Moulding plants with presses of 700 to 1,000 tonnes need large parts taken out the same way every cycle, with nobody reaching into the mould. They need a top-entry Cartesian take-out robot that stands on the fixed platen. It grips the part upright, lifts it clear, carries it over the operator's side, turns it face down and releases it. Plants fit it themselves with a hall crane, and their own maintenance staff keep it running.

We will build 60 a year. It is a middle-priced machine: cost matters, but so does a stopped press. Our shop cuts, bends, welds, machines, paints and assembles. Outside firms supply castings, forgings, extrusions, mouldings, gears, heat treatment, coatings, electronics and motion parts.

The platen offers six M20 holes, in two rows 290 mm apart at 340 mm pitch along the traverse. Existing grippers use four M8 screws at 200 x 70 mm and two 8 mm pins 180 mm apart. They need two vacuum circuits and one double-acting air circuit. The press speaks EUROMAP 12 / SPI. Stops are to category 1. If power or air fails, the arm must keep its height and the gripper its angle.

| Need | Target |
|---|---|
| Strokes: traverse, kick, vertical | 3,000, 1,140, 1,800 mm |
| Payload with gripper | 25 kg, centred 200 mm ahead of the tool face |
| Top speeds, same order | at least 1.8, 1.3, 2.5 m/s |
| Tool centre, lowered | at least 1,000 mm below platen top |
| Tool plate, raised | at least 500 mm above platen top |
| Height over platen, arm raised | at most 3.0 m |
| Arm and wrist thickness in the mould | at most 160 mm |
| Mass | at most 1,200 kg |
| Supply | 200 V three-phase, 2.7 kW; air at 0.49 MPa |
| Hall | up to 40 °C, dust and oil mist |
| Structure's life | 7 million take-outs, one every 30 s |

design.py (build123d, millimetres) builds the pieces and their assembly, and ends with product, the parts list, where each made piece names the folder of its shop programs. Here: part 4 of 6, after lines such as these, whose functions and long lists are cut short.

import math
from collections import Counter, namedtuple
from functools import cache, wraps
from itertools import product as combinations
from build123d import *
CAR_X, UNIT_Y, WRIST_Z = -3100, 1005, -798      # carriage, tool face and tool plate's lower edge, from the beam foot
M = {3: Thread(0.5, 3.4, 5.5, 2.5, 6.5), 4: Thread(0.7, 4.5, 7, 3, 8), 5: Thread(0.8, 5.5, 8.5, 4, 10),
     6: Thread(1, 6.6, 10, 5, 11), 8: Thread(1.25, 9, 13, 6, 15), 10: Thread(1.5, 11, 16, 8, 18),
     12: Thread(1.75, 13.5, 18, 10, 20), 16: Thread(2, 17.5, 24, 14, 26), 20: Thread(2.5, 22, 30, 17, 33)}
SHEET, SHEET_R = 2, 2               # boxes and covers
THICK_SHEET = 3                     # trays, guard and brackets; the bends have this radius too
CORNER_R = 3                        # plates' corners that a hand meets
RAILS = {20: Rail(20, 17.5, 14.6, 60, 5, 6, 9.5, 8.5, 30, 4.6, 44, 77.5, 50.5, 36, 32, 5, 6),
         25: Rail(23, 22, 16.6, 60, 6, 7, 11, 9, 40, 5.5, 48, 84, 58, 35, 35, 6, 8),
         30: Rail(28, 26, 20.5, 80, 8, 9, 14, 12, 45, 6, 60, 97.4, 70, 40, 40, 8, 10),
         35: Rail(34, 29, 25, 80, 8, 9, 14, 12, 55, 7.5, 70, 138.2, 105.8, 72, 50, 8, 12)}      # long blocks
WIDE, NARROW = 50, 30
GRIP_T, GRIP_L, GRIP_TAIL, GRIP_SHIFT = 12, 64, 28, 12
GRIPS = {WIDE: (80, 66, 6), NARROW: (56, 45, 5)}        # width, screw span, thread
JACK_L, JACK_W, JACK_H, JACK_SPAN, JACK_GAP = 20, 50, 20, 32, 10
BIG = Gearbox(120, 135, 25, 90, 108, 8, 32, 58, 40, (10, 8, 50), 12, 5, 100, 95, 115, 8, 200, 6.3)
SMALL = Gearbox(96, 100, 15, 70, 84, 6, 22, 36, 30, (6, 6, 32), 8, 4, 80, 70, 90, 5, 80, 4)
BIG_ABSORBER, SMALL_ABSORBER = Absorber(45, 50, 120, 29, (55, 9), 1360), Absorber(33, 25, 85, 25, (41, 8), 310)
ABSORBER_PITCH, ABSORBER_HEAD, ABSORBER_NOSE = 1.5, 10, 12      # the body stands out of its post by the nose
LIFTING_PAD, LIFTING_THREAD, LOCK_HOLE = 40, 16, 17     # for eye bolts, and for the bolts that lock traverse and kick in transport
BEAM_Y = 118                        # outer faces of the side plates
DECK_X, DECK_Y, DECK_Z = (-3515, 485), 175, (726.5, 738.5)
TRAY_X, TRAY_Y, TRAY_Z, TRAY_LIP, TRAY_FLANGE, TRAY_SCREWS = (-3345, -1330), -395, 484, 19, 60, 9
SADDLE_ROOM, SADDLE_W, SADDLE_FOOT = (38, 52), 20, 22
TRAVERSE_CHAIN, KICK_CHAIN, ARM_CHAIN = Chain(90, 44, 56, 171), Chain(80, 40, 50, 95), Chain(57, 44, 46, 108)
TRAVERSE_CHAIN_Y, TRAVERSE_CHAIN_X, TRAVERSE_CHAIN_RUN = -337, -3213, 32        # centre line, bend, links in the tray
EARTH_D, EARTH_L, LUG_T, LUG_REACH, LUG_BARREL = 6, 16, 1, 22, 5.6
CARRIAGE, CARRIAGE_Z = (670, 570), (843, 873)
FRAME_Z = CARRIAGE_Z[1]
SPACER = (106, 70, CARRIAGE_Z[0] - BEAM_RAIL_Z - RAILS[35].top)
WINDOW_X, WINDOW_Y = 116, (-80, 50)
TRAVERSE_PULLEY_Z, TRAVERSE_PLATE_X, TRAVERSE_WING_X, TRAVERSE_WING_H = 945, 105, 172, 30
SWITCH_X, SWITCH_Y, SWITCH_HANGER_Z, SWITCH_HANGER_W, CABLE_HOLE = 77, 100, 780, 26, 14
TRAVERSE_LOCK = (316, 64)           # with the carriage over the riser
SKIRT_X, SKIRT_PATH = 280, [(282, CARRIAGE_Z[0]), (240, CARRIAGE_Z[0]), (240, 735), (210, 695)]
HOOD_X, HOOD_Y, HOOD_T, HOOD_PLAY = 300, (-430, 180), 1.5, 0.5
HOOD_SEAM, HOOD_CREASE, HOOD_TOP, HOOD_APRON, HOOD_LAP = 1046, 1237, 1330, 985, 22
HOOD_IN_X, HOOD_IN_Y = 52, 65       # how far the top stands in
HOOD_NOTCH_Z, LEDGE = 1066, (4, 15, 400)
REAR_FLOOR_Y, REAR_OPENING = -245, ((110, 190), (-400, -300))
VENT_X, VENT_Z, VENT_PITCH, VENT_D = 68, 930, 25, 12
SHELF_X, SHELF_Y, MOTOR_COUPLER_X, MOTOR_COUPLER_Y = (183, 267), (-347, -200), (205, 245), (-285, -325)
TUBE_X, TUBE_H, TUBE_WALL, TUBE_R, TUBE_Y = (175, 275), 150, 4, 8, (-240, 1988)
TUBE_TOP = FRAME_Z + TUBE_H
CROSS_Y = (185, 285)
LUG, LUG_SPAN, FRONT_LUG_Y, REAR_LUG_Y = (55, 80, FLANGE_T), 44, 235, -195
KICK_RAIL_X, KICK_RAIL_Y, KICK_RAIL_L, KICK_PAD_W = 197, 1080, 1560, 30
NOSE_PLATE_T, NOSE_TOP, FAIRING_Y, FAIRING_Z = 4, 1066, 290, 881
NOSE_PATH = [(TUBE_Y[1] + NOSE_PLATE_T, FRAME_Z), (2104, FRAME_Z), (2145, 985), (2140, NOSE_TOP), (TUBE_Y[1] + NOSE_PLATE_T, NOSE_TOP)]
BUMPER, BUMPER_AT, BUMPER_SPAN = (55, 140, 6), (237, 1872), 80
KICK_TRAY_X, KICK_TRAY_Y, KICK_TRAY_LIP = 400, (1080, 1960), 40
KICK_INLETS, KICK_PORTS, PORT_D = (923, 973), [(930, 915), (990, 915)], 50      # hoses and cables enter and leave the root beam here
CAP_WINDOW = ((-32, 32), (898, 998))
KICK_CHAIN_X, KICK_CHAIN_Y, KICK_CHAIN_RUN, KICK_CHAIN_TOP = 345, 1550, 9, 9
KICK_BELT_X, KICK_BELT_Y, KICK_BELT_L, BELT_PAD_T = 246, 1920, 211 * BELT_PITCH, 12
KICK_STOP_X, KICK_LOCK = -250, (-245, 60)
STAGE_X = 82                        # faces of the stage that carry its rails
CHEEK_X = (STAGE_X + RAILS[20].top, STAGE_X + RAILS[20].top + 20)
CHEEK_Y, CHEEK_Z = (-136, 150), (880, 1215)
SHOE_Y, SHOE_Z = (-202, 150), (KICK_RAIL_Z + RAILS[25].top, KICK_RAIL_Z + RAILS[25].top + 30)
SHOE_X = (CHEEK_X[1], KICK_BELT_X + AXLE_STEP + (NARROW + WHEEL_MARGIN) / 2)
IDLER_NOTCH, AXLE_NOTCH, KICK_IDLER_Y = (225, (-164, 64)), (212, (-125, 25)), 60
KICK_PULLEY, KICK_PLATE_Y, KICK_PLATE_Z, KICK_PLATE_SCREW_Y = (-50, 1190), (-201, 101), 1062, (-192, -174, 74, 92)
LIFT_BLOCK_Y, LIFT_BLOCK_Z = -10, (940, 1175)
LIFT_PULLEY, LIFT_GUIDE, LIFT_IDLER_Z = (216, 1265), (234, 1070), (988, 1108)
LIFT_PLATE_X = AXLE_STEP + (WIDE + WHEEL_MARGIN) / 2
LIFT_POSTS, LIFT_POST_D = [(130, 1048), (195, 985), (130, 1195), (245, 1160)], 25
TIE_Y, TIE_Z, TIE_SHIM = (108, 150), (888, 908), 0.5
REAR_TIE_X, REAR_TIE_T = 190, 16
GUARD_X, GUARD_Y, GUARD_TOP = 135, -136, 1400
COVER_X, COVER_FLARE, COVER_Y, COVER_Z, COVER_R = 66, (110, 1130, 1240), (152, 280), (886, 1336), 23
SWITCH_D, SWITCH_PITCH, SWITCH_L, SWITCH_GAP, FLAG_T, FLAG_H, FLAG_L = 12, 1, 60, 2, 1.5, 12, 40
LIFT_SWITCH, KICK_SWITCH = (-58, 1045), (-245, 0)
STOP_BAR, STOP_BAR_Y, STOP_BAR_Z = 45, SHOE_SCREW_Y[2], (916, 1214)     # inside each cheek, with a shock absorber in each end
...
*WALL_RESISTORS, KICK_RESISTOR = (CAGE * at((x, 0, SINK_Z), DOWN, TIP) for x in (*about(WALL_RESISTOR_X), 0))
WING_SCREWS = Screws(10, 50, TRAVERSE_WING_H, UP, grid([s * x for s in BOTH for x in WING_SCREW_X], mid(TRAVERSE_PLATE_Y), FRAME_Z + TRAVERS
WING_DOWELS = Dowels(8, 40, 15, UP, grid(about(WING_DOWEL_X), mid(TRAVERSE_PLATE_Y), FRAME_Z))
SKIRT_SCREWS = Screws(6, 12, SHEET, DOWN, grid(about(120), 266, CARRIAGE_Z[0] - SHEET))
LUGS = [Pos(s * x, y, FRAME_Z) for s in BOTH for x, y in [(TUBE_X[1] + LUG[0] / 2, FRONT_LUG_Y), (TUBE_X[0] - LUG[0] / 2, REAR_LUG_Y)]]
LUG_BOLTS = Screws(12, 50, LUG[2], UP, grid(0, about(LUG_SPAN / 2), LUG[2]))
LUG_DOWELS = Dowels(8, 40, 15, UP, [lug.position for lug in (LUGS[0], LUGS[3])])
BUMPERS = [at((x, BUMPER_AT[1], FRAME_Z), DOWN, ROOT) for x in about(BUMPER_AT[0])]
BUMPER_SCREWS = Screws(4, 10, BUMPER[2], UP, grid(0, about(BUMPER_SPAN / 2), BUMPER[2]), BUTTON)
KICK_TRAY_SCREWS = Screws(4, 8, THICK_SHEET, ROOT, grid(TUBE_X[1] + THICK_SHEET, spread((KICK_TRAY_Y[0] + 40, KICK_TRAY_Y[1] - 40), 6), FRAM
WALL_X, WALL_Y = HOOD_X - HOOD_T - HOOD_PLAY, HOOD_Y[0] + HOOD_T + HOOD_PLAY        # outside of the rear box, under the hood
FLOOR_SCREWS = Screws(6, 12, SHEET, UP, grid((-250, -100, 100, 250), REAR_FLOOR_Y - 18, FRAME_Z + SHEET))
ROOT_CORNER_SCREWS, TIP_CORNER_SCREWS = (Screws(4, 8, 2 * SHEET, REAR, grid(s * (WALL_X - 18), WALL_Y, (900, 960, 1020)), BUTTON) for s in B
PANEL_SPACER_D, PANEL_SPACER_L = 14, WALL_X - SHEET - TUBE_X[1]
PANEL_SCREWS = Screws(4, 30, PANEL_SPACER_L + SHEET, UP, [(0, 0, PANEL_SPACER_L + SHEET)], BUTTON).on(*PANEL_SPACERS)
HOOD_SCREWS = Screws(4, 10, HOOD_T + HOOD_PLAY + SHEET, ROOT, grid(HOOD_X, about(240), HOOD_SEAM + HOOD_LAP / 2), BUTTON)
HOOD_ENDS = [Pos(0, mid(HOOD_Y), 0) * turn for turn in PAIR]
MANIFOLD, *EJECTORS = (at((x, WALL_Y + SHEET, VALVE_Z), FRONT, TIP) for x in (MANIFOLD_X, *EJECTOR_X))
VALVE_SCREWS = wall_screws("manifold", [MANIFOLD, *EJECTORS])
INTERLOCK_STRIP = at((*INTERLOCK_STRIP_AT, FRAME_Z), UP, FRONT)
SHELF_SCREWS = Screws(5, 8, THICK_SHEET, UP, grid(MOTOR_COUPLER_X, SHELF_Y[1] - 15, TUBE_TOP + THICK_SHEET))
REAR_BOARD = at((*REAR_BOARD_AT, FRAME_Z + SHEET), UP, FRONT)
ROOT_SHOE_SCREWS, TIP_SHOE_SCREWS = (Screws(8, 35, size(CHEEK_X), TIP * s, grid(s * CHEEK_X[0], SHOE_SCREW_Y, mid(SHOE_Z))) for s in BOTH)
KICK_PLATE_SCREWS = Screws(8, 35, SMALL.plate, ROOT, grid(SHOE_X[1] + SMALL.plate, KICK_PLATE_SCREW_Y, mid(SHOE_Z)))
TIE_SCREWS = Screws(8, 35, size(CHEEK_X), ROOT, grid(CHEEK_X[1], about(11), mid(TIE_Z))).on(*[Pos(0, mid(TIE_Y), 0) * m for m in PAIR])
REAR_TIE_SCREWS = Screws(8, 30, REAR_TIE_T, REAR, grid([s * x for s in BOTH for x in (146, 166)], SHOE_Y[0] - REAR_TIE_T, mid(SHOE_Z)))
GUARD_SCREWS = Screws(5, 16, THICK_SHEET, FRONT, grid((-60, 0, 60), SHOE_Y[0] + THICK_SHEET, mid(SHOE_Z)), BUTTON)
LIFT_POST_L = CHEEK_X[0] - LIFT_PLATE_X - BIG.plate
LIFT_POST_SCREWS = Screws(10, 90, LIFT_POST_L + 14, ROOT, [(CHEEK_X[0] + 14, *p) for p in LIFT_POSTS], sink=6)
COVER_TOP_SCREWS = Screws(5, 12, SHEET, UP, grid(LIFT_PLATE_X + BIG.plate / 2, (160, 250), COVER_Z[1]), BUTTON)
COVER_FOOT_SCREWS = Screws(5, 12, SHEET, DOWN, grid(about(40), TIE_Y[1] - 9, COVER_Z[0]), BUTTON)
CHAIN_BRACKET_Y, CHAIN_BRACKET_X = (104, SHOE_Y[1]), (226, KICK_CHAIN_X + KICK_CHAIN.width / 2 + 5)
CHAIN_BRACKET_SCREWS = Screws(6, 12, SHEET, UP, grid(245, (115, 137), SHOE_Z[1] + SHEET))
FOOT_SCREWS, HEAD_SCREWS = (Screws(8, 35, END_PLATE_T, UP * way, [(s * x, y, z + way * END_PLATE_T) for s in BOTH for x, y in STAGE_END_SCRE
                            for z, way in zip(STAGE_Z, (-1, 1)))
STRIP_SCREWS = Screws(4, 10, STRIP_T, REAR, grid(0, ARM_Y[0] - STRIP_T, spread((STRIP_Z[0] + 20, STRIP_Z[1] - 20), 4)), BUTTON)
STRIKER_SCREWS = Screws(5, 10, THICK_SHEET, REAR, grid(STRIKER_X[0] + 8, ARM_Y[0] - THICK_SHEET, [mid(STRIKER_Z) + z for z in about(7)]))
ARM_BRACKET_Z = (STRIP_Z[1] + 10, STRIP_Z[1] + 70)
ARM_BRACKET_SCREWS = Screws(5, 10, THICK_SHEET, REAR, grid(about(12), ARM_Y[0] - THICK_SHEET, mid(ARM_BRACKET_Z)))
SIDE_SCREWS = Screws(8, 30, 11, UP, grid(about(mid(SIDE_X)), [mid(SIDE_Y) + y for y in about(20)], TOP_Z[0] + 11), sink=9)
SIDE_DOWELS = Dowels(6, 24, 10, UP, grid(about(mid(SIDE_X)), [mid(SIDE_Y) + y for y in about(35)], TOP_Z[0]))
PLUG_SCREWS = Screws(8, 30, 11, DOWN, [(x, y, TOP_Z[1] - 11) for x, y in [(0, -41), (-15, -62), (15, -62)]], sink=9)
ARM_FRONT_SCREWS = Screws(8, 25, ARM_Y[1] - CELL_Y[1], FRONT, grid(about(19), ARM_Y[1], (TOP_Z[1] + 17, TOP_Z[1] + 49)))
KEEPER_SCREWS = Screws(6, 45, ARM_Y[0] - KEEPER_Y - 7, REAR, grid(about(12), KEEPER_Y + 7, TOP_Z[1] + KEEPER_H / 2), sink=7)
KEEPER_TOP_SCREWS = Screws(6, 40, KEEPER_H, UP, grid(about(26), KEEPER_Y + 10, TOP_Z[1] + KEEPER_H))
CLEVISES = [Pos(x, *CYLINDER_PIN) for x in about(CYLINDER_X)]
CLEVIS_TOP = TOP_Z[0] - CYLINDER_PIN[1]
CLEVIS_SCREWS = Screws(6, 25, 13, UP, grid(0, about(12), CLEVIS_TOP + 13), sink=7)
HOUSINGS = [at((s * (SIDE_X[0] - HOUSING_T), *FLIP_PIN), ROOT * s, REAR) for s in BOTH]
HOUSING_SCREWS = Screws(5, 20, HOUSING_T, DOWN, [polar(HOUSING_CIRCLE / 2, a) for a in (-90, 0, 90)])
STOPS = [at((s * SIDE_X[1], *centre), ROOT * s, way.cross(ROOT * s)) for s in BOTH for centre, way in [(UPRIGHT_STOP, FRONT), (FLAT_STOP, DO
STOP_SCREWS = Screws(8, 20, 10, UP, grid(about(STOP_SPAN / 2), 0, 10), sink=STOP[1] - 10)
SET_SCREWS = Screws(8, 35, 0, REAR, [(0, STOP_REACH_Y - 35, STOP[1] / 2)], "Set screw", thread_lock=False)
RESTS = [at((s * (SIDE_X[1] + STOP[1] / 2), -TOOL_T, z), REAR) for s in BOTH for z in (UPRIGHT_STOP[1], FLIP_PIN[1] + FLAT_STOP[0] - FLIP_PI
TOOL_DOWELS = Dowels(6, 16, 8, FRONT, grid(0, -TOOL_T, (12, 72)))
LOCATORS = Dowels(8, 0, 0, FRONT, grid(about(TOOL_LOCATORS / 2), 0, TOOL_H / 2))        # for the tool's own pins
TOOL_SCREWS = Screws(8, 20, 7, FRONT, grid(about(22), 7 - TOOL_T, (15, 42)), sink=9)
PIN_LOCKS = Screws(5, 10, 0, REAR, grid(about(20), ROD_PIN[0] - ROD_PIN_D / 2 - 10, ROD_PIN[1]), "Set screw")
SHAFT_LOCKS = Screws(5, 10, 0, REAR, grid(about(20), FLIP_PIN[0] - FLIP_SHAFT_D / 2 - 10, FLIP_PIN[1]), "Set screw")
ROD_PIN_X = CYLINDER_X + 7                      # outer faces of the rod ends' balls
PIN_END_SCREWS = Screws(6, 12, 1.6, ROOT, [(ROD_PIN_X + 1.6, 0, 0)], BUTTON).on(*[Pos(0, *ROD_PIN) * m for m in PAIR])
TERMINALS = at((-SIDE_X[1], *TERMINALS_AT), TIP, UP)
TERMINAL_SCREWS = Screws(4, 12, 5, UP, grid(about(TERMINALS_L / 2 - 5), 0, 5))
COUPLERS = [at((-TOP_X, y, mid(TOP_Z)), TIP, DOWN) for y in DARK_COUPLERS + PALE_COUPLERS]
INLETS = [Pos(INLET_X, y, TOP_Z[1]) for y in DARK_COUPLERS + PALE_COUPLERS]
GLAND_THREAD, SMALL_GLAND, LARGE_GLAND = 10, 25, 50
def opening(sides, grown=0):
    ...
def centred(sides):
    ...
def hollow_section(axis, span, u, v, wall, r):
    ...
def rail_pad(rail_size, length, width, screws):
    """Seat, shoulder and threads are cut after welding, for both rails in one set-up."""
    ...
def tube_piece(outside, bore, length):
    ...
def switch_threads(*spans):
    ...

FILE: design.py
@made(ALLOY, CREAM)
def make_carriage_plate():
    with BuildPart() as plate:
        prism("Z", CARRIAGE_Z, rounded(*centred(CARRIAGE), 10))
        prism("Z", CARRIAGE_Z, rounded(about(WINDOW_X), WINDOW_Y, 10), CUT)
        rod("Z", CARRIAGE_Z, CABLE_HOLE, [tuple(p.position)[:2] for p in HUNG_SWITCHES], CUT)
        rod("Z", CARRIAGE_Z, LOCK_HOLE, [TRAVERSE_LOCK], CUT)
        CAR_BLOCK_SCREWS.clear()
        LUG_BOLTS.on(*LUGS).tap(size(CARRIAGE_Z))
        for screws in (WING_SCREWS, SKIRT_SCREWS.on(*PAIR), FLOOR_SCREWS, SWITCH_HANGER_SCREWS.on(*SWITCH_HANGERS), TERMINAL_SCREWS.on(INTERLOCK_STRIP)):
            screws.tap()
        for dowels in (WING_DOWELS, LUG_DOWELS):
            dowels.ream(size(CARRIAGE_Z))
    return plate.part


@made(ALLOY, ANODISED)
def make_block_spacer():
    top = RAILS[35].top
    with BuildPart() as spacer:
        block(*centred(SPACER), (top, top + SPACER[2]))
        block_screws(35, 0, SPACER[2]).clear()
    return spacer.part


@made(ALLOY, ANODISED)
def make_traverse_drive_plate():
    wing = FRAME_Z + TRAVERSE_WING_H
    with BuildPart() as plate:      # the shock absorbers meet its two edges under the carriage
        prism("Y", TRAVERSE_PLATE_Y, symmetric([(TRAVERSE_PLATE_X, DECK_Z[1] + 24, 8), (TRAVERSE_PLATE_X, FRAME_Z, 5.5), (TRAVERSE_WING_X, FRAME_Z),
                                                (TRAVERSE_WING_X, wing), (TRAVERSE_PLATE_X, wing, 10), (58, TRAVERSE_PULLEY_Z + 65, 20)]))
        TRAVERSE_DRIVE.seats()
        WING_SCREWS.clear()
        WING_DOWELS.ream(second=TRAVERSE_WING_H)
    return plate.part


@made(THIN_STEEL, CREAM)
@bevelled(SHEET)
def make_carriage_skirt():
    with BuildPart() as skirt:
        folded("X", about(SKIRT_X), SKIRT_PATH)
        SKIRT_SCREWS.clear()
    return skirt.part


@made(THIN_STEEL, CREAM)
@bevelled(SHEET, hole=VENT_D)
def make_rear_panel():
    with BuildPart() as panel:
        folded("X", about(WALL_X), [(WALL_Y, HOOD_SEAM + HOOD_LAP), (WALL_Y, FRAME_Z), (REAR_FLOOR_Y, FRAME_Z)])
        prism("Z", (FRAME_Z, FRAME_Z + SHEET), opening(REAR_OPENING), CUT)
        rod("Y", (WALL_Y, WALL_Y + SHEET), VENT_D, [(VENT_X, VENT_Z + i * VENT_PITCH) for i in range(4)], CUT)
        for screws in (FLOOR_SCREWS, ROOT_CORNER_SCREWS, TIP_CORNER_SCREWS, TRAVERSE_BEND_SCREWS.on(TRAVERSE_BEND_AT), VALVE_SCREWS):
            screws.clear()
        STANDOFFS.on(REAR_BOARD).bore(M[STANDOFFS.d].clear, (-SHEET, 0))
    return panel.part


def side_panel(side):
    inside = WALL_Y + SHEET
    with BuildPart() as panel:
        folded("Z", (FRAME_Z + SHEET + SHEET_R, HOOD_SEAM + HOOD_LAP), [(WALL_X - 30, inside), (WALL_X, inside), (WALL_X, HOOD_Y[1] - HOOD_T - 1)])
        ROOT_CORNER_SCREWS.clinch()
        HOOD_SCREWS.on(HOOD_ENDS[0]).clinch()
        PANEL_SCREWS.clear()
        if side < 0:
            mirror(about=Plane.YZ, mode=Mode.REPLACE)
    return panel.part


@made(THIN_STEEL, CREAM)
@bevelled(SHEET)
def make_root_side_panel():
    return side_panel(1)


@made(THIN_STEEL, CREAM)
@bevelled(SHEET)
def make_tip_side_panel():
    return side_panel(-1)


@made(ALLOY, ANODISED)
def make_panel_spacer():
    return tube_piece(PANEL_SPACER_D, M[PANEL_SCREWS.d].clear, PANEL_SPACER_L)


@made(THIN_STEEL, CREAM)
@bevelled(HOOD_T)
def make_hood():
    rear, front = HOOD_Y
    inside = HOOD_X - HOOD_T
    full, crease, top = about(inside), about(inside - 0.7), about(inside - HOOD_IN_X - 0.3)
    with BuildPart() as hood:
        folded("X", [full, crease, top, top, crease, full],
               [(front, HOOD_APRON), (front, HOOD_CREASE), (front - HOOD_IN_Y, HOOD_TOP), (rear + HOOD_IN_Y, HOOD_TOP),
                (rear, HOOD_CREASE), (rear, HOOD_SEAM)], HOOD_T)
        for s in BOTH:              # the apron hangs between the kick beams
            block((s * (TUBE_X[0] - 3), s * HOOD_X), (front - HOOD_T, front), (HOOD_APRON, HOOD_NOTCH_Z), CUT)
    return hood.part


@made(THIN_STEEL, CREAM)
@bevelled(HOOD_T)
def make_hood_end():
    half = size(HOOD_Y) / 2
    with BuildPart() as end:
        folded("Y", [about(half), about(half), about(half - HOOD_IN_Y)],
               [(HOOD_X, HOOD_SEAM), (HOOD_X, HOOD_CREASE), (HOOD_X - HOOD_IN_X, HOOD_TOP)], HOOD_T)
        HOOD_SCREWS.clear()
    return end.part


@made(STEEL, CREAM)
def make_hood_ledge():
    (thick, high, length), inside, edge = LEDGE, HOOD_X - HOOD_T, HOOD_SEAM + HOOD_LAP
    with BuildPart() as ledge:      # the hood rests with it on a side panel, with its screw holes in line
        block((inside - thick, inside), about(length / 2), (edge, edge + high))
    return ledge.part


@made(STEEL, ZINC)
def make_coupler_shelf():
    z = (TUBE_TOP, TUBE_TOP + THICK_SHEET)
    with BuildPart() as shelf:      # the motor cables of the kick chain unplug here
        prism("Z", z, rounded(SHELF_X, SHELF_Y, 6))
        rod("Z", z, SMALL_GLAND + 0.4, combinations(MOTOR_COUPLER_X, MOTOR_COUPLER_Y), CUT)
        SHELF_SCREWS.clear()
    return shelf.part


# ================================================================ kick frame: welded, then milled, drilled and painted
def kick_beam(side):
    hollow_section("Y", TUBE_Y, sorted(side * x for x in TUBE_X), (FRAME_Z, TUBE_TOP), TUBE_WALL, TUBE_R)
    PANEL_SCREWS.tap(TUBE_WALL)
    BUMPER_SCREWS.on(*BUMPERS).tap(TUBE_WALL)


@made(STEEL, CREAM)
def make_root_kick_beam():
    with BuildPart() as beam:
        kick_beam(1)
        rod("X", (TUBE_X[1] - TUBE_WALL, TUBE_X[1]), PORT_D, KICK_PORTS, CUT)
        KICK_TRAY_SCREWS.tap(TUBE_WALL)
        SHELF_SCREWS.tap(TUBE_WALL)
    return beam.part


@made(STEEL, CREAM)
def make_tip_kick_beam():
    with BuildPart() as beam:
        kick_beam(-1)
        FLAG_SCREWS.on(KICK_FLAG).tap(TUBE_WALL)
    return beam.part


BEAM_CAP_Y = (TUBE_Y[0] - TUBE_WALL, TUBE_Y[0])


def beam_cap(window):
    """Closes a kick beam inside the rear box"""
    with BuildPart() as cap:
        prism("Y", BEAM_CAP_Y, rounded(about(size(TUBE_X) / 2 - 2), (FRAME_Z + 2, TUBE_TOP - 2), TUBE_R - 2))
        if window:
            prism("Y", BEAM_CAP_Y, opening(window), CUT)
    return cap.part


@made(STEEL, CREAM)
def make_root_beam_cap():
    return beam_cap(CAP_WINDOW)


@made(STEEL, CREAM)
def make_tip_beam_cap():
    return beam_cap(None)


@made(STEEL, CREAM)
def make_kick_belt_pad():
    with BuildPart() as pad:        # takes a grip, and the jack block at either end of the belt
        prism("Z", (-BELT_PAD_T, 0), rounded((0, GRIP_L + GRIP_TAIL + JACK_GAP + JACK_L), about(GRIPS[NARROW][0] / 2), 4))
        grip_screws(NARROW, 0).tap(BELT_PAD_T)
        KICK_BELT.jack_screws.inside(KICK_BELT.drawn).tap(BELT_PAD_T)
    return pad.part


@made(STEEL, CREAM)
def make_cross_tube():
    with BuildPart() as tube:
        hollow_section("X", about(TUBE_X[0]), CROSS_Y, (FRAME_Z, FRAME_Z + size(CROSS_Y)), TUBE_WALL, TUBE_R)
    return tube.part


@made(STEEL, CREAM)
def make_frame_lug():
    with BuildPart() as lug:
        block(*centred(LUG), (0, LUG[2]))
        LUG_BOLTS.clear()
        rod("Z", (0, LUG[2]), LUG_DOWELS.d, mode=CUT)
    return lug.part


@made(STEEL, CREAM)
def make_kick_rail_pad():
    return rail_pad(25, about(KICK_RAIL_L / 2), KICK_PAD_W, KICK_RAIL_SCREWS)


@made(STEEL, CREAM)
@bevelled(NOSE_PLATE_T)
def make_nose_plate():
    y = (TUBE_Y[1], TUBE_Y[1] + NOSE_PLATE_T)
    with BuildPart() as plate:
        block(about(TUBE_X[1]), y, (FRAME_Z, NOSE_TOP))
        rod("Y", y, 40, [(x, FRAME_Z + TUBE_H / 2) for x in about(mid(TUBE_X))], CUT)       # vents
    return plate.part


@made(THIN_STEEL, CREAM)
@bevelled(SHEET)
def make_nose_shell():
    with BuildPart() as shell:
        folded("X", (-TUBE_X[1], TUBE_X[1] - SHEET), NOSE_PATH)
    return shell.part


NOSE_OUTLINE = [NOSE_PATH[0], *[(*p, SHEET + SHEET_R) for p in NOSE_PATH[1:-1]], NOSE_PATH[-1]]


@made(THIN_STEEL, CREAM)
def make_nose_cheek():
    with BuildPart() as cheek:
        prism("X", (TUBE_X[1] - SHEET, TUBE_X[1]), NOSE_OUTLINE)
    return cheek.part


@made(THIN_STEEL, CREAM)
@bevelled(SHEET)
def make_kick_fairing():
    with BuildPart() as fairing:    # closes the nose and hides the tip beam's rail
        prism("X", (-TUBE_X[1] - SHEET, -TUBE_X[1]), [(FAIRING_Y, FAIRING_Z), (TUBE_Y[1] - 40, FAIRING_Z), *NOSE_OUTLINE, (FAIRING_Y, NOSE_TOP, 20)])
    return fairing.part


@made("rubber NBR", "black rubber")
def make_nose_bumper():
    with BuildPart() as pad:
        prism("Z", (0, BUMPER[2]), rounded(*centred(BUMPER), 3))
        BUMPER_SCREWS.clear()
    return pad.part


@made(STEEL, CREAM)
@bevelled(THICK_SHEET)
def make_kick_tray():
    with BuildPart() as tray:
        folded("Y", KICK_TRAY_Y, [(TUBE_X[1], KICK_TRAY_Z + TRAY_FLANGE), (TUBE_X[1], KICK_TRAY_Z), (KICK_TRAY_X, KICK_TRAY_Z),
                                  (KICK_TRAY_X, KICK_TRAY_Z + KICK_TRAY_LIP)], THICK_SHEET, THICK_SHEET)
        KICK_TRAY_SCREWS.clear()
        KICK_RUN_SCREWS.on(KICK_CHAIN_AT).clear()
    return tray.part


# ================================================================ kick carriage
def side_of(span, side):
    return sorted(side * x for x in span)


def stop_bar_holes(bar):
    STOP_BAR_SCREWS.on(bar).tap(size(CHEEK_X))
    STOP_BAR_DOWELS.on(bar).ream(size(CHEEK_X))


@made(ALLOY, ANODISED, threads=[thread(False, SMALL_ABSORBER.d, end.position, (end * Pos(0, 0, -STOP_BAR_THREAD)).position, ABSORBER_PITCH) for end in STOP_BAR_ENDS])
def make_lift_stop_bar():
    with BuildPart() as bar:        # its dowels take the absorbers' thrust
        block(about(STOP_BAR / 2), about(STOP_BAR / 2), STOP_BAR_Z)
        with Locations(*STOP_BAR_ENDS):
            rod("Z", (-STOP_BAR_THREAD, 0), SMALL_ABSORBER.d, mode=CUT)
            rod("Z", (-STOP_BAR_THREAD - 2 * ABSORBER_PITCH, -STOP_BAR_THREAD), SMALL_ABSORBER.d - ABSORBER_PITCH, mode=CUT)
        rod("X", about(STOP_BAR / 2), M[ROOT_SHOE_SCREWS.d].bore, [(0, mid(SHOE_Z))], CUT)     # over the head of a shoe's screw
        STOP_BAR_SCREWS.clear()
        STOP_BAR_DOWELS.ream(second=STOP_BAR)
    return bar.part


@made(ALLOY, ANODISED, threads=switch_threads([(-x, *LIFT_SWITCH) for x in CHEEK_X]))
def make_tip_cheek():
    x = side_of(CHEEK_X, -1)
    with BuildPart() as cheek:
        prism("X", x, rounded(CHEEK_Y, CHEEK_Z, 10))
        rod("X", x, SWITCH_D, [LIFT_SWITCH], CUT)       # M12 x 1
        for screws in (LIFT_BLOCK_SCREWS, TIP_SHOE_SCREWS, TIE_SCREWS):
            screws.clear()
        stop_bar_holes(STOP_BARS[1])
    return cheek.part


@made(ALLOY, "dark grey paint")
def make_root_cheek():
    (y0, y1), (z0, z1), (y, z) = CHEEK_Y, CHEEK_Z, LIFT_PULLEY
    with BuildPart() as cheek:
        prism("X", CHEEK_X, [(y0, z0, 10), (y1 + 6, z0, 10), (y + 16, z0 + 75, 30), (y + 70, z - 115, 60), (y + 70, z + 75, 40),
                             (y - 72, z + 75, 20), (y - 112, z1, 30), (y0, z1, 10)])
        prism("X", CHEEK_X, rounded((FOOT_BUFFER[1] - WING_HALF - 7, EAR_Y[1] + 3), (z0 - 20, FOOT_STOP_Z), 8.5), CUT)     # the foot buffer stands here
        rod("X", CHEEK_X, BIG.d + 3, [LIFT_PULLEY], CUT)
        for screws in (LIFT_BLOCK_SCREWS, ROOT_SHOE_SCREWS, TIE_SCREWS, LIFT_POST_SCREWS, CHEEK_CLAMP_BOLTS):
            screws.clear()
        BUFFER_STUDS.tap()
        stop_bar_holes(STOP_BARS[0])
    return cheek.part


@made(ALLOY, ANODISED, threads=switch_threads([(*KICK_SWITCH, z) for z in SHOE_Z]))
def make_tip_shoe():
    with BuildPart() as shoe:
        prism("Z", SHOE_Z, rounded(side_of(SHOE_X, -1), SHOE_Y, CORNER_R))
        rod("Z", SHOE_Z, SWITCH_D, [KICK_SWITCH], CUT)      # M12 x 1
        rod("Z", SHOE_Z, LOCK_HOLE, [KICK_LOCK], CUT)
        KICK_BLOCK_SCREWS.clear()
        TIP_SHOE_SCREWS.tap()
        REAR_TIE_SCREWS.tap()
    return shoe.part


@made(ALLOY, ANODISED)
def make_root_shoe():
    with BuildPart() as shoe:
        prism("Z", SHOE_Z, rounded(SHOE_X, SHOE_Y, CORNER_R))
        for x, y in (IDLER_NOTCH, AXLE_NOTCH):      # for the kick belt's idlers and their screws
            prism("Z", SHOE_Z, rounded((x, SHOE_X[1] + 20), y, 9), CUT)
        KICK_BLOCK_SCREWS.clear()
        for screws in (ROOT_SHOE_SCREWS, REAR_TIE_SCREWS, KICK_PLATE_SCREWS):
            screws.tap()
        CHAIN_BRACKET_SCREWS.tap()
    return shoe.part


@made(ALLOY, ANODISED)
def make_front_tie():
    with BuildPart() as tie:        # shims at its tip end take up what the guides and the stage measure
        block((TIE_SHIM - CHEEK_X[0], CHEEK_X[0]), TIE_Y, TIE_Z)
        TIE_SCREWS.tap()
        COVER_FOOT_SCREWS.tap()
    return tie.part


@made(ALLOY, ANODISED)
def make_rear_tie():
    with BuildPart() as tie:
        block(about(REAR_TIE_X), (SHOE_Y[0] - REAR_TIE_T, SHOE_Y[0]), SHOE_Z)
        REAR_TIE_SCREWS.clear()
        GUARD_SCREWS.tap(REAR_TIE_T)
    return tie.part


@made(ALLOY, ANODISED)
def make_kick_drive_plate():
    (y0, y1), (y, z) = KICK_PLATE_Y, KICK_PULLEY
    with BuildPart() as plate:
        prism("X", (SHOE_X[1], SHOE_X[1] + SMALL.plate), [(y0, KICK_PLATE_Z, 8), (y1, KICK_PLATE_Z, 8), (y1, SHOE_Z[1] + 4, 8),
                                                          (y + 48, z + 54, 25), (y - 48, z + 54, 25), (y0, SHOE_Z[1] + 4, 8)])
        KICK_DRIVE.seats()
        KICK_PLATE_SCREWS.clear()
    return plate.part


@made(ALLOY, ANODISED)
def make_lift_drive_plate():
    (y, z), bottom = LIFT_PULLEY, LIFT_IDLER_Z[0] - 38
    rear, front, top = STAGE_BOX_Y[1] + 30, COVER_Y[1] - SHEET - 2, COVER_Z[1] - SHEET
    with BuildPart() as plate:      # the belt's grips pass behind it
        prism("X", (LIFT_PLATE_X, LIFT_PLATE_X + BIG.plate), [(rear, bottom, 10), (y, bottom, 20), (front, LIFT_GUIDE[1] - 30, 40),
                                                              (front, top, 26), (y - 72, top, 10), (rear, z - 15, 20)])
        LIFT_DRIVE.seats()
        LIFT_POST_SCREWS.tap(BIG.plate)
        COVER_TOP_SCREWS.tap()
    return plate.part


@made(ALLOY, ANODISED)
def make_drive_post():
    return tube_piece(LIFT_POST_D, M[10].clear, LIFT_POST_L)


@made(THIN_STEEL, "#efece2 paint")
@bevelled(SHEET)
def make_belt_cover():
    flare, low, high = COVER_FLARE
    (y0, y1), (z0, z1) = COVER_Y, COVER_Z
    with BuildPart() as cover:
        folded("X", (SHEET - COVER_X, flare), [(TIE_Y[1] - 18, z0), (y1, z0), (y1, z1), (y0, z1)], SHEET, COVER_R)
        prism("Y", (0, y1), [(COVER_X, z0), (COVER_X, low, 40), (flare, high), (flare + 10, high), (flare + 10, z0)], CUT)
        COVER_TOP_SCREWS.clear()
        COVER_FOOT_SCREWS.clear()
    return cover.part


@made(THIN_STEEL, "#efece2 paint")
@bevelled(SHEET)
def make_belt_cover_side():
    (y0, y1), (z0, z1), r = COVER_Y, COVER_Z, COVER_R + SHEET
    with BuildPart() as side:
        prism("X", (-COVER_X, SHEET - COVER_X), [(y0, z0), (y1, z0, r), (y1, z1, r), (y0, z1)])
    return side.part


@made(STEEL, CREAM)
@bevelled(THICK_SHEET)
def make_chain_guard():
    with BuildPart() as guard:
        folded("Z", (SHOE_Z[0], GUARD_TOP), symmetric([(-GUARD_X, GUARD_Y - 1), (-GUARD_X, SHOE_Y[0])]), THICK_SHEET, THICK_SHEET)
        for s in BOTH:              # its sides stand over the shoes
            block((s * (GUARD_X - 14), s * GUARD_X), (SHOE_Y[0], GUARD_Y), (SHOE_Z[0], SHOE_Z[1] + 2), CUT)
        GUARD_SCREWS.clear()
        CHAIN_STUDS.on(ARM_CHAIN_ENDS[0]).clear()
    return guard.part


@made(THIN_STEEL, ZINC)
def make_kick_chain_bracket():
    with BuildPart() as bracket:
        folded("X", CHAIN_BRACKET_X, [(CHAIN_BRACKET_Y[0], SHOE_Z[1]), (CHAIN_BRACKET_Y[1] + 6, SHOE_Z[1]), (CHAIN_BRACKET_Y[1] + 6, SHOE_Z[1] + 22)])
        CHAIN_BRACKET_SCREWS.clear()
        KICK_BEND_SCREWS.on(KICK_BEND_AT).clear()
    return bracket.part


# ================================================================ middle stage and lower arm: extruded, then milled, drilled and anodised
def land(half, y, stock):
    """The corners of a strip of stock on a face, from +x to -x."""
    return [(half + 1, y, 0), (half, y + stock, 0), (-half, y + stock, 0), (-half - 1, y, 0)] if stock else []

def stage_section(stock=0):
    """The outline and the cell of a box with two flanks; the walls are thicker where screws go in. stock: on the seat of the arm's blocks."""
    (back, front), flank, boss, y = STAGE_BOX_Y, STAGE_SIDE - STAGE_FLANK, STAGE_X - STAGE_BOSS, LIFT_BLOCK_Y
    half = [(STAGE_BOX_X, front, 3), (STAGE_BOX_X, front - 25, 3), (STAGE_SIDE, back + 15, 3), (STAGE_SIDE, STAGE_REAR_Y, 1),
            (boss - 4, STAGE_REAR_Y, 1), (boss - 4, STAGE_REAR_Y + 17, 3), (flank, STAGE_REAR_Y + 21, 3),
            (flank, y - 14, 3), (boss, y - 7, 3), (boss, y + 7, 3), (flank, y + 14, 3), (flank, back, 4)]
    outline = half + land(RAILS[30].block_w / 2 + 1, back, -stock) + symmetric(half)[len(half):]
    side, thick_back, thick_front = STAGE_BOX_X - STAGE_WALL, back + STAGE_BACK_WALL, front - STAGE_FRONT_WALL
    cell = symmetric([(30, thick_back, 3), (35, back + STAGE_WALL, 3), (side, back + STAGE_WALL, 3), (side, front - CORNER_BOSS, 3),
                      (STAGE_BOX_X - CORNER_BOSS, front - CORNER_BOSS, 3), (STAGE_BOX_X - CORNER_BOSS, thick_front, 3)])
    return outline, [cell]


def arm_section(stock=0):
    """The outline and the cells of a T: the middle cell takes the wrist's plug, the side cells the hoses. stock: on the rail's seat."""
    outline = land(RAILS[30].width / 2, ARM_Y[1], stock)[::-1] + symmetric([(ARM_X, ARM_Y[1], 3), (ARM_X, ARM_WING_Y, 3), (ARM_STEM_X, ARM_WING_Y, 3), (ARM_STEM_X, ARM_Y[0], 3)])
    cell = symmetric([(CELL_X, CELL_Y[1], 3), (CELL_X, CELL_Y[0], 3), (ARM_NICHE_X, CELL_Y[0], 2), (ARM_NICHE_X, ARM_Y[0] + ARM_REAR_WALL, 2)])
    return outline, [cell] + [rounded(side_of(DUCT_X, s), DUCT_Y, 3) for s in BOTH]


def extrusion(section, span):
    outline, cells = section
    prism("Z", span, outline)
    for cell in cells:
        prism("Z", span, cell, CUT)


STAGE_SEAT_Y = (LIFT_BLOCK_Y - RAILS[20].width / 2, LIFT_BLOCK_Y - RAILS[20].width / 2 + STAGE_SEAT[0])      # the rails lie against the rear edges


@made(PROFILE, ANODISED)
def make_stage_profile():
    with BuildPart() as stage:
        extrusion(stage_section(), STAGE_Z)
        for s in BOTH:
            block((s * STAGE_X, s * STAGE_SIDE), STAGE_SEAT_Y, STAGE_Z, CUT)
        STAGE_RAIL_SCREWS.tap(STAGE_BOSS)
        ARM_BLOCK_SCREWS.clear()
        STAGE_CATCH_SCREWS.clear()
        LIFT_BELT.grip_screws.tap(STAGE_FRONT_WALL)
        FLAG_SCREWS.on(LIFT_FLAG).tap(STAGE_FLANK)
        for screws in (FOOT_SCREWS, HEAD_SCREWS, HANGER_BOLTS):
            screws.tap()
    return stage.part


def buffer_wing(buffer):
    x, y = buffer
    return [(x + WING_HALF, y - WING_HALF, 8), (x + WING_HALF, y + WING_HALF, 8)]


def tip_ear():
    """The corners of the ear that meets the tip cheek's absorber."""
    return [(-EAR_X, EAR_Y[1], 8), (-EAR_X, EAR_Y[0], 8), (-END_PLATE_X, EAR_Y[0] + END_PLATE_X - EAR_X, 10)]


def arm_passage(rear, front):
    """The corners of the notch that the arm passes through."""
    return symmetric([(-ARM_X - 4, rear, 4), (-ARM_X - 4, front, 8)])


@made(ALLOY, ANODISED)
def make_stage_foot_plate():
    z, rear = (STAGE_Z[0] - END_PLATE_T, STAGE_Z[0]), STAGE_REAR_Y - 4
    with BuildPart() as plate:
        prism("Z", z, [(-END_PLATE_X, rear, 4), *arm_passage(rear, ARM_Y[1] + RAILS[30].high + 4), (END_PLATE_X, rear, 4),
                       (END_PLATE_X, FOOT_BUFFER[1] - WING_HALF, 8), buffer_wing(FOOT_BUFFER)[0], (FOOT_BUFFER[0] + WING_HALF, EAR_Y[1], 8), *tip_ear()])
        FOOT_SCREWS.clear()
    return plate.part


@made(ALLOY, ANODISED)
def make_stage_head_plate():
    z, rear = (STAGE_Z[1], STAGE_Z[1] + END_PLATE_T), STAGE_REAR_Y - HANGER[1] - 6
    with BuildPart() as plate:
        prism("Z", z, [(-END_PLATE_X, rear, 6), *arm_passage(rear, ARM_CATCH[1][1] + 3), (END_PLATE_X, rear, 6), *buffer_wing(HEAD_BUFFER),
                       (EAR_X, EAR_Y[1], 8), *tip_ear()])
        rod("Z", z, 12, [STAGE_EYE], CUT)           # M12, for the eye bolt that lifts the vertical unit
        HEAD_SCREWS.clear()
        HANGER_JACK.clear()
        LIFT_BELT.tensioner.clear()
    return plate.part


@made(STEEL, ZINC)
def make_stage_catch():
    with BuildPart() as catch:      # keeps the arm in its blocks if the doubling belt lets go
        block(*STAGE_CATCH)
        STAGE_CATCH_SCREWS.tap(size(STAGE_CATCH[1]))
    return catch.part


@made(STEEL, ZINC)
def make_arm_catch():
    with BuildPart() as catch:
        block(*ARM_CATCH)
        ARM_CATCH_SCREWS.tap()
    return catch.part


@made(STEEL, ZINC)
def make_arm_belt_anchor():
    with BuildPart() as anchor:
        block((ARM_STEM_X - ANCHOR_T, ARM_STEM_X), (ANCHOR_Y, ARM_Y[0]), [RING_CLAMP_Z[0] + z for z in about(ANCHOR_L / 2)])
        ANCHOR_SCREWS.clear()
        ARM_CLAMP_SCREWS.tap(ANCHOR_T)
    return anchor.part


@made(CR_MO, BLACKENED)
def make_pulley_hanger():
    width, thick, length = HANGER
    with BuildPart() as hanger:     # its slots and jack screw tension the doubling belt
        block(length, about(width / 2), (0, thick))
        rod("Z", (0, thick), 10, mode=CUT)          # M10
        slots("Z", (0, thick), M[6].clear + HANGER_SHIFT, M[6].clear, [(x, 0) for x in HANGER_SCREWS])
        HANGER_JACK.inside(HANGERS[0]).tap()
    return hanger.part


@made(PROFILE, ANODISED)
def make_arm_profile():
    with BuildPart() as arm:
        extrusion(arm_section(), ARM_Z)
        for s in BOTH:
            slots("X", (s * DUCT_X[1], s * ARM_X), *ARM_SLOT, [ARM_SLOT_AT], 90)
        ARM_RAIL_SCREWS.tap(ARM_Y[1] - CELL_Y[1])
        ARM_CLAMP_SCREWS.tap()
        ANCHOR_SCREWS.tap()
        ARM_CATCH_SCREWS.clear()
        for screws in (STRIP_SCREWS, STRIKER_SCREWS, ARM_BRACKET_SCREWS, KEEPER_SCREWS.on(Pos(0, 0, WRIST_Z))):
            screws.tap(ARM_REAR_WALL)
        ARM_FRONT_SCREWS.on(Pos(0, 0, WRIST_Z)).clear()
    return arm.part


@made("acetal (POM)", BLACK)
def make_arm_wear_strip():
    with BuildPart() as strip:
        block(about(STRIP_W / 2), (ARM_Y[0] - STRIP_T, ARM_Y[0]), STRIP_Z)
        STRIP_SCREWS.clear()
    return strip.part


@made(STAINLESS, "stainless steel")
def make_striker():
    with BuildPart() as striker:
        folded("Z", STRIKER_Z, [(STRIKER_X[1], ARM_Y[0] - STRIKER_LEG), (STRIKER_X[1], ARM_Y[0]), (STRIKER_X[0], ARM_Y[0])], THICK_SHEET, THICK_SHEET)
        STRIKER_SCREWS.clear()
    return striker.part


@made(THIN_STEEL, ZINC)
def make_arm_chain_bracket():
    x = -CHAIN_END_Y - ARM_CHAIN.radius
    with BuildPart() as bracket:
        folded("Z", ARM_BRACKET_Z, [(ARM_STEM_X - 5, ARM_Y[0]), (x, ARM_Y[0]), (x, ARM_CHAIN_Y - ARM_CHAIN.width / 2)], THICK_SHEET, THICK_SHEET)
        ARM_BRACKET_SCREWS.clear()
        CHAIN_STUDS.on(ARM_CHAIN_ENDS[1]).clear()
    return bracket.part


# ================================================================ wrist
@made(ALLOY, ANODISED)
def make_wrist_top_plate():
    with BuildPart() as plate:
        block(about(TOP_X), TOP_Y, TOP_Z)
        rod("Z", TOP_Z, HOSE_HOLE_D, [HOSE_HOLE], CUT)
        for screws in (SIDE_SCREWS, PLUG_SCREWS, CLEVIS_SCREWS.on(*CLEVISES)):
            screws.clear()
        KEEPER_TOP_SCREWS.tap()
        SIDE_DOWELS.ream(second=size(TOP_Z))
        with Locations(*COUPLERS):      # each M6 port in the edge meets an M5 port from above
            rod("Z", (-7, 0), 6, mode=CUT)
            rod("Z", (-TOP_X - INLET_X - 3, 0), 5, mode=CUT)
        with Locations(*INLETS):
            rod("Z", (-5, 0), 5, mode=CUT)
            rod("Z", (-size(TOP_Z) / 2, 0), 4.2, mode=CUT)
    return plate.part


@made(ALLOY, ANODISED)
def make_arm_plug():
    with BuildPart() as plug:
        prism("Z", (TOP_Z[1], TOP_Z[1] + PLUG_H), rounded(about(CELL_X - PLUG_PLAY), (CELL_Y[0] + PLUG_PLAY, CELL_Y[1]), 4))
        chamfer(plug.faces().sort_by(Axis.Z)[-1].edges(), PLUG_LEAD)
        for screws in (PLUG_SCREWS, ARM_FRONT_SCREWS):
            screws.tap()
    return plug.part


@made(ALLOY, ANODISED)
def make_arm_keeper():
    with BuildPart() as keeper:
        block(about(ARM_STEM_X), (KEEPER_Y, ARM_Y[0]), (TOP_Z[1], TOP_Z[1] + KEEPER_H))
        KEEPER_SCREWS.clear()
        KEEPER_TOP_SCREWS.clear()
    return keeper.part


def wrist_side(side):
    x, (rear, front) = side_of(SIDE_X, side), SIDE_Y
    with BuildPart() as plate:
        prism("X", x, [(rear, SIDE_Z), (front - SIDE_CHAMFER, SIDE_Z), (front, SIDE_Z + SIDE_CHAMFER), (front, TOP_Z[0]), (rear, TOP_Z[0])])
        rod("X", x, WIRE_HOLE_D, [WIRE_HOLE], CUT)
        rod("X", (side * SIDE_X[0], side * (SIDE_X[0] + HOUSING_SPIGOT[1] + 0.5)), HOUSING_SPIGOT[0], [FLIP_PIN], CUT)
        SIDE_SCREWS.tap()
        SIDE_DOWELS.ream()
        HOUSING_SCREWS.on(*HOUSINGS).tap(size(SIDE_X))
        STOP_SCREWS.on(*STOPS).tap(size(SIDE_X))
        TERMINAL_SCREWS.on(TERMINALS).tap()
    return plate.part


@made(ALLOY, ANODISED)
def make_root_wrist_side():
    return wrist_side(1)


@made(ALLOY, ANODISED)
def make_tip_wrist_side():
    return wrist_side(-1)


@made(ALLOY, ANODISED)
def make_bearing_housing():
    spigot, end = HOUSING_SPIGOT[0] - 0.03, HOUSING_T + HOUSING_SPIGOT[1]
    with BuildPart() as housing:    # its spigot centres it in the side plate
        turned([(BUSH_D + 2, 0), (HOUSING_D - 1, 0), (HOUSING_D, 0.5), (HOUSING_D, HOUSING_T), (spigot, HOUSING_T), (spigot, end - 0.5), (spigot - 1, end),
                (BUSH_D + 0.6, end), (BUSH_D, end - 0.3), (BUSH_D, 1)])
        HOUSING_SCREWS.clear()
    return housing.part


@made(ALLOY, ANODISED, threads=[thread(False, SET_SCREWS.d, *[(0, y, STOP[1] / 2) for y in about(STOP[1] / 2)])])
def make_stop_block():
    with BuildPart() as stop:
        block(about(STOP[0] / 2), about(STOP[1] / 2), (0, STOP[1]))
        STOP_SCREWS.clear()
        SET_SCREWS.tap(SET_SCREWS.length)
    return stop.part


@made(ALLOY, ANODISED)
def make_clevis_block():
    with BuildPart() as clevis:
        prism("X", about(CLEVIS_W / 2), symmetric([(CLEVIS_L / 2, CLEVIS_TOP), (CLEVIS_L / 2, -CLEVIS_R, CLEVIS_R)]))
        rod("X", about(CLEVIS_W / 2), CLEVIS_PIN_D, mode=CUT)
        CLEVIS_SCREWS.tap()
    return clevis.part


def pin(d, half):
    turned([(0, -half), (d - 1, -half), (d, 0.5 - half), (d, half - 0.5), (d - 1, half), (0, half)])


@made(C45, BLACKENED)
def make_clevis_pin():
    with BuildPart() as bar:        # the side plates keep it in
        pin(CLEVIS_PIN_D - 0.05, SIDE_X[0] - 0.3)
    return bar.part


@made(C45, BLACKENED)
def make_flip_shaft():
    journal, d, shoulder = BUSH_BORE - 0.04, FLIP_SHAFT_D - 0.02, SIDE_X[0] - HOUSING_T - BUSH_FLANGE[1] - 0.2
    end = shoulder + BUSH_L + 1
    half = [(d, shoulder - 0.5), (d - 1, shoulder), (journal, shoulder), (journal, end - 0.5), (journal - 1, end), (0, end)]
    with BuildPart() as bar:
        turned([(diameter, -z) for diameter, z in reversed(half)] + half)
    return bar.part


@made(C45, BLACKENED)
def make_rod_pin():
    with BuildPart() as bar:
        pin(ROD_PIN_D - 0.02, ROD_PIN_X - 0.2)
        PIN_END_SCREWS.inside(at((0, *ROD_PIN), ROOT)).tap()
    return bar.part


@made(ALLOY, ANODISED)
def make_tool_bracket():
    (y, z), x = FLIP_PIN, about(BRACKET_X)
    with BuildPart() as bracket:
        prism("X", x, [(-TOOL_T, 0), (-TOOL_T, z + BRACKET_HUB), (y - BRACKET_HUB, z + BRACKET_HUB, 14), (y - BRACKET_HUB, BRACKET_H, 16),
                       (BRACKET_TAIL, BRACKET_H), (BRACKET_TAIL, 0)])
        rod("X", x, FLIP_SHAFT_D, [FLIP_PIN], CUT)
        rod("X", x, ROD_PIN_D, [ROD_PIN], CUT)
        TOOL_SCREWS.tap()
        TOOL_DOWELS.ream()
        for lock in (PIN_LOCKS, SHAFT_LOCKS):
            lock.bore(lock.d, (-lock.length - 2, 0))
    return bracket.part


@made(ALLOY, ANODISED)
def make_tool_plate():
    y = (-TOOL_T, 0)
    with BuildPart() as plate:      # M8 at the corners and M6 in the middle take the tool
        block(about(TOOL_X), y, (0, TOOL_H))
        for d, (wide, high) in [(8, TOOL_CORNERS)] + [(6, pattern) for pattern in TOOL_PATTERN]:
            rod("Y", y, d, [(x, TOOL_H / 2 + z) for x, z, _ in grid(about(wide / 2), about(high / 2), 0)], CUT)
        TOOL_SCREWS.clear()
        TOOL_DOWELS.ream(second=TOOL_T)
        LOCATORS.ream(TOOL_T)
        with Locations(*RESTS):
            rod("Z", (-REST_SHANK[1] - 2, 0), REST_SHANK[0], mode=CUT)
    return plate.part


# ================================================================ cables and hoses
# Supply rails
#   200 V three-phase, 7.6 A over a cycle: mains cord, lockable main switch, breaker (20 A), noise filter, two contactors in series,
#       three amplifiers (48 A peak). Each amplifier has its braking resistor: 400 W for traverse and lift, 200 W for the kick.
#       They lie in the cage outside the box; a silicone cable takes each one's two leads, its earth and its thermostat's pair to the amplifier.
#       The cord's earth core ends on the box's stud; from there a wire each goes to door, backplate and beam.
#       The motors are earthed by the fourth core of their cables.
#   24 V, 6.5 A: power supply, fed after the filter; it feeds the controller, both boards, the fan and the lamp,
#       and the lift's brake through its amplifier's brake output. The flip valves' coils get theirs through the safety relay.
#   Air, 0.49 MPa: inlet hose, filter regulator with lockable shut-off and soft start, valve manifold and ejectors in the rear box.
#       Two 5/3 valves work the flip cylinders; without current or air their pilot checks lock the flip where it is.
#       The wrist's three dark, self-sealing ports are the steady supply and both sides of the 5/2 chuck valve;
#       of the four pale ones two come from the normally closed valves and two from the ejectors.
# Loads and inputs
#   Each motor has a 4 x 2.5 mm2 power cable and an encoder cable to its amplifier; the lift's power cable also has the brake's pair.
#       Those of kick and lift are parted by couplers in the rear box, so the lengths in the kick chain can be changed alone.
#   The bus cable takes 24 V and RS-485 to the I/O board in the rear box, which drives valves and ejectors and reads the home and end
#       switches, the pressure and vacuum switches and, through the wrist's terminal strip, the tool's switch and a reed switch on each cylinder.
#   The press board feeds the press's eight potential-free contacts with a fused 24 V and reads them through optocouplers;
#       six potential-free contacts of its own answer them. The board also switches the lamp.
#   Mould area free: the arm-up switch on the lift and the zone switch on the traverse have two outputs each. The interlock cable takes them,
#       past all processors, to the coils of two force-guided relays on the press board, whose contacts lie in series and are read back.
#   The stop loop, from the press and the pendant, goes to the controller's safety relay. It cuts the flip valves at once, the amplifiers
#       ramp down under power, and after 1 s it opens STO and both contactors and the lift's brake falls in (stop category 1).
#       If the mains fail, the dynamic brakes short the motors.
#   The pendant hangs on the press and is left out, and each valve's and switch's wires are drawn as one cable
def leg(frame, body, *stations):
    """Stations (point, heading) on one body."""
    return [(body, (frame * Pos(p)).position, Vector(heading).normalized()) for p, heading in stations]


def strand(way, offset):
    """One cable of a bundle: the way, moved sideways without twist."""
    side, last, moved = Plane((0, 0, 0), z_dir=way[0][2]).x_dir, way[0][2], []
    for body, p, heading in way:
        side, last = side - (last + heading) * (side.dot(heading) / (1 + last.dot(heading))), heading
        moved.append((body, p + side * offset.X + heading.cross(side) * offset.Y, heading))
    return moved


def back(way):
    return [(body, p, -heading) for body, p, heading in reversed(way)]


def mouth(frame, body, place):
    """Where a cable leaves a plug or port, along its z."""
    return leg(frame, body, (place.position, place.z_axis.direction))


def socket(kind, number=0, index=0, count=2, across_face=0):
    case = CASES[kind]
    places = {**MOUNTS, "wall resistor": WALL_RESISTORS, "resistor": [KICK_RESISTOR], "manifold": [MANIFOLD], "ejector": EJECTORS}[kind]
    return places[number] * Pos(across_face, spread(about(case.high / 2 - CASE_EAR - 12), count)[index], case.deep)


def valve_port(station, across_face=0):
    return socket("manifold", 0, station, MANIFOLD_SOCKETS, across_face)


def valve_way(port, level):
    """From a port on the rear wall, up to a level over the traverse motor."""
    x, y, z = port.position
    return mouth(CAR, "carriage", port) + leg(CAR, "carriage", ((x, y + 55, z + 55), UP), ((x + 55, y + 55, level), ROOT))


def strip_pole(pole, side):
    return INTERLOCK_STRIP * Pos(spread(about(32.55), 8)[pole], 10 * side, 15)


def lug_end(lug, body="frame"):
    return mouth(BEAM, body, lug * at((LUG_REACH - 2, 0, LUG_BARREL / 2), ROOT))


def jumper(frame, body, start, end, height):
    """An arch between two plugs that face the same way, at a height over the first."""
    up, a, b = start.z_axis.direction, start.position, end.position
    level = b - up * (b - a).dot(up)
    lead = (level - a).normalized() * min(28, (level - a).length / 2.1)
    return (mouth(frame, body, start) + leg(frame, body, (a + up * height + lead, lead), (level + up * height - lead, lead))
            + back(mouth(frame, body, end)))


def cable(d, *legs, finish="black rubber"):
    return {"d": d, "finish": finish, "through": [[body, xyz(p), xyz(heading)] for way in legs for body, p, heading in way]}


def chain_way(place, chain, lane, lower, upper, lead=30):
    """Stations through a chain: into the lower run, its end, the bend's middle, and both ends of the upper run."""
    r = chain.radius - 1
    stations = [((lower * chain.pitch + lead, -r), TIP), ((0, -r), TIP), ((-r, 0), FRONT), ((0, r), ROOT), ((upper * chain.pitch + lead - 5, r), ROOT)]
    return [((place * Pos(*p, lane)).position, (place * Pos(heading)).position - place.position) for p, heading in stations]


def beam_way(clamps, rise, lane):
    """From the saddles through the traverse chain and up into the rear box."""
    y, chain = -BEAM_Y - SADDLE_ROOM[0] / 2, chain_way(TRAVERSE_CHAIN_AT, TRAVERSE_CHAIN, lane, TRAVERSE_CHAIN_RUN, 1)
    exit_y = TRAVERSE_CHAIN_Y - lane
    return (leg(BEAM, "frame", *[((x, y, z + rise), TIP) for x, z in reversed(clamps)], ((-1255, -230 - lane, 585 + rise), (-1, -1.3, -0.8)), *chain[:2])
            + leg(BEAM, "carriage", *chain[2:])
            + leg(CAR, "carriage", ((mid(REAR_OPENING[0]) - 70, exit_y, FRAME_Z - 26), ROOT), ((mid(REAR_OPENING[0]) + 5, exit_y, FRAME_Z + 50), UP)))


def kick_way(port, lane):
    """Into the root beam's end, along its inside, out of a port and through the kick chain."""
    (y, z), level, chain = KICK_PORTS[port], KICK_INLETS[port], chain_way(KICK_CHAIN_AT, KICK_CHAIN, lane, KICK_CHAIN_RUN, KICK_CHAIN_TOP)
    return (leg(CAR, "carriage", *[((mid(TUBE_X), TUBE_Y[0] + inside, level), FRONT) for inside in (-12, 40)],
                ((TUBE_X[0] + 26, y - 200, level), FRONT), ((TUBE_X[0] + 26, y - 70, z), FRONT),
                ((TUBE_X[1] - TUBE_WALL / 2, y, z), (1, 0.15, 0)), *chain[:2]) + leg(CAR, "kick carriage", *chain[2:]))
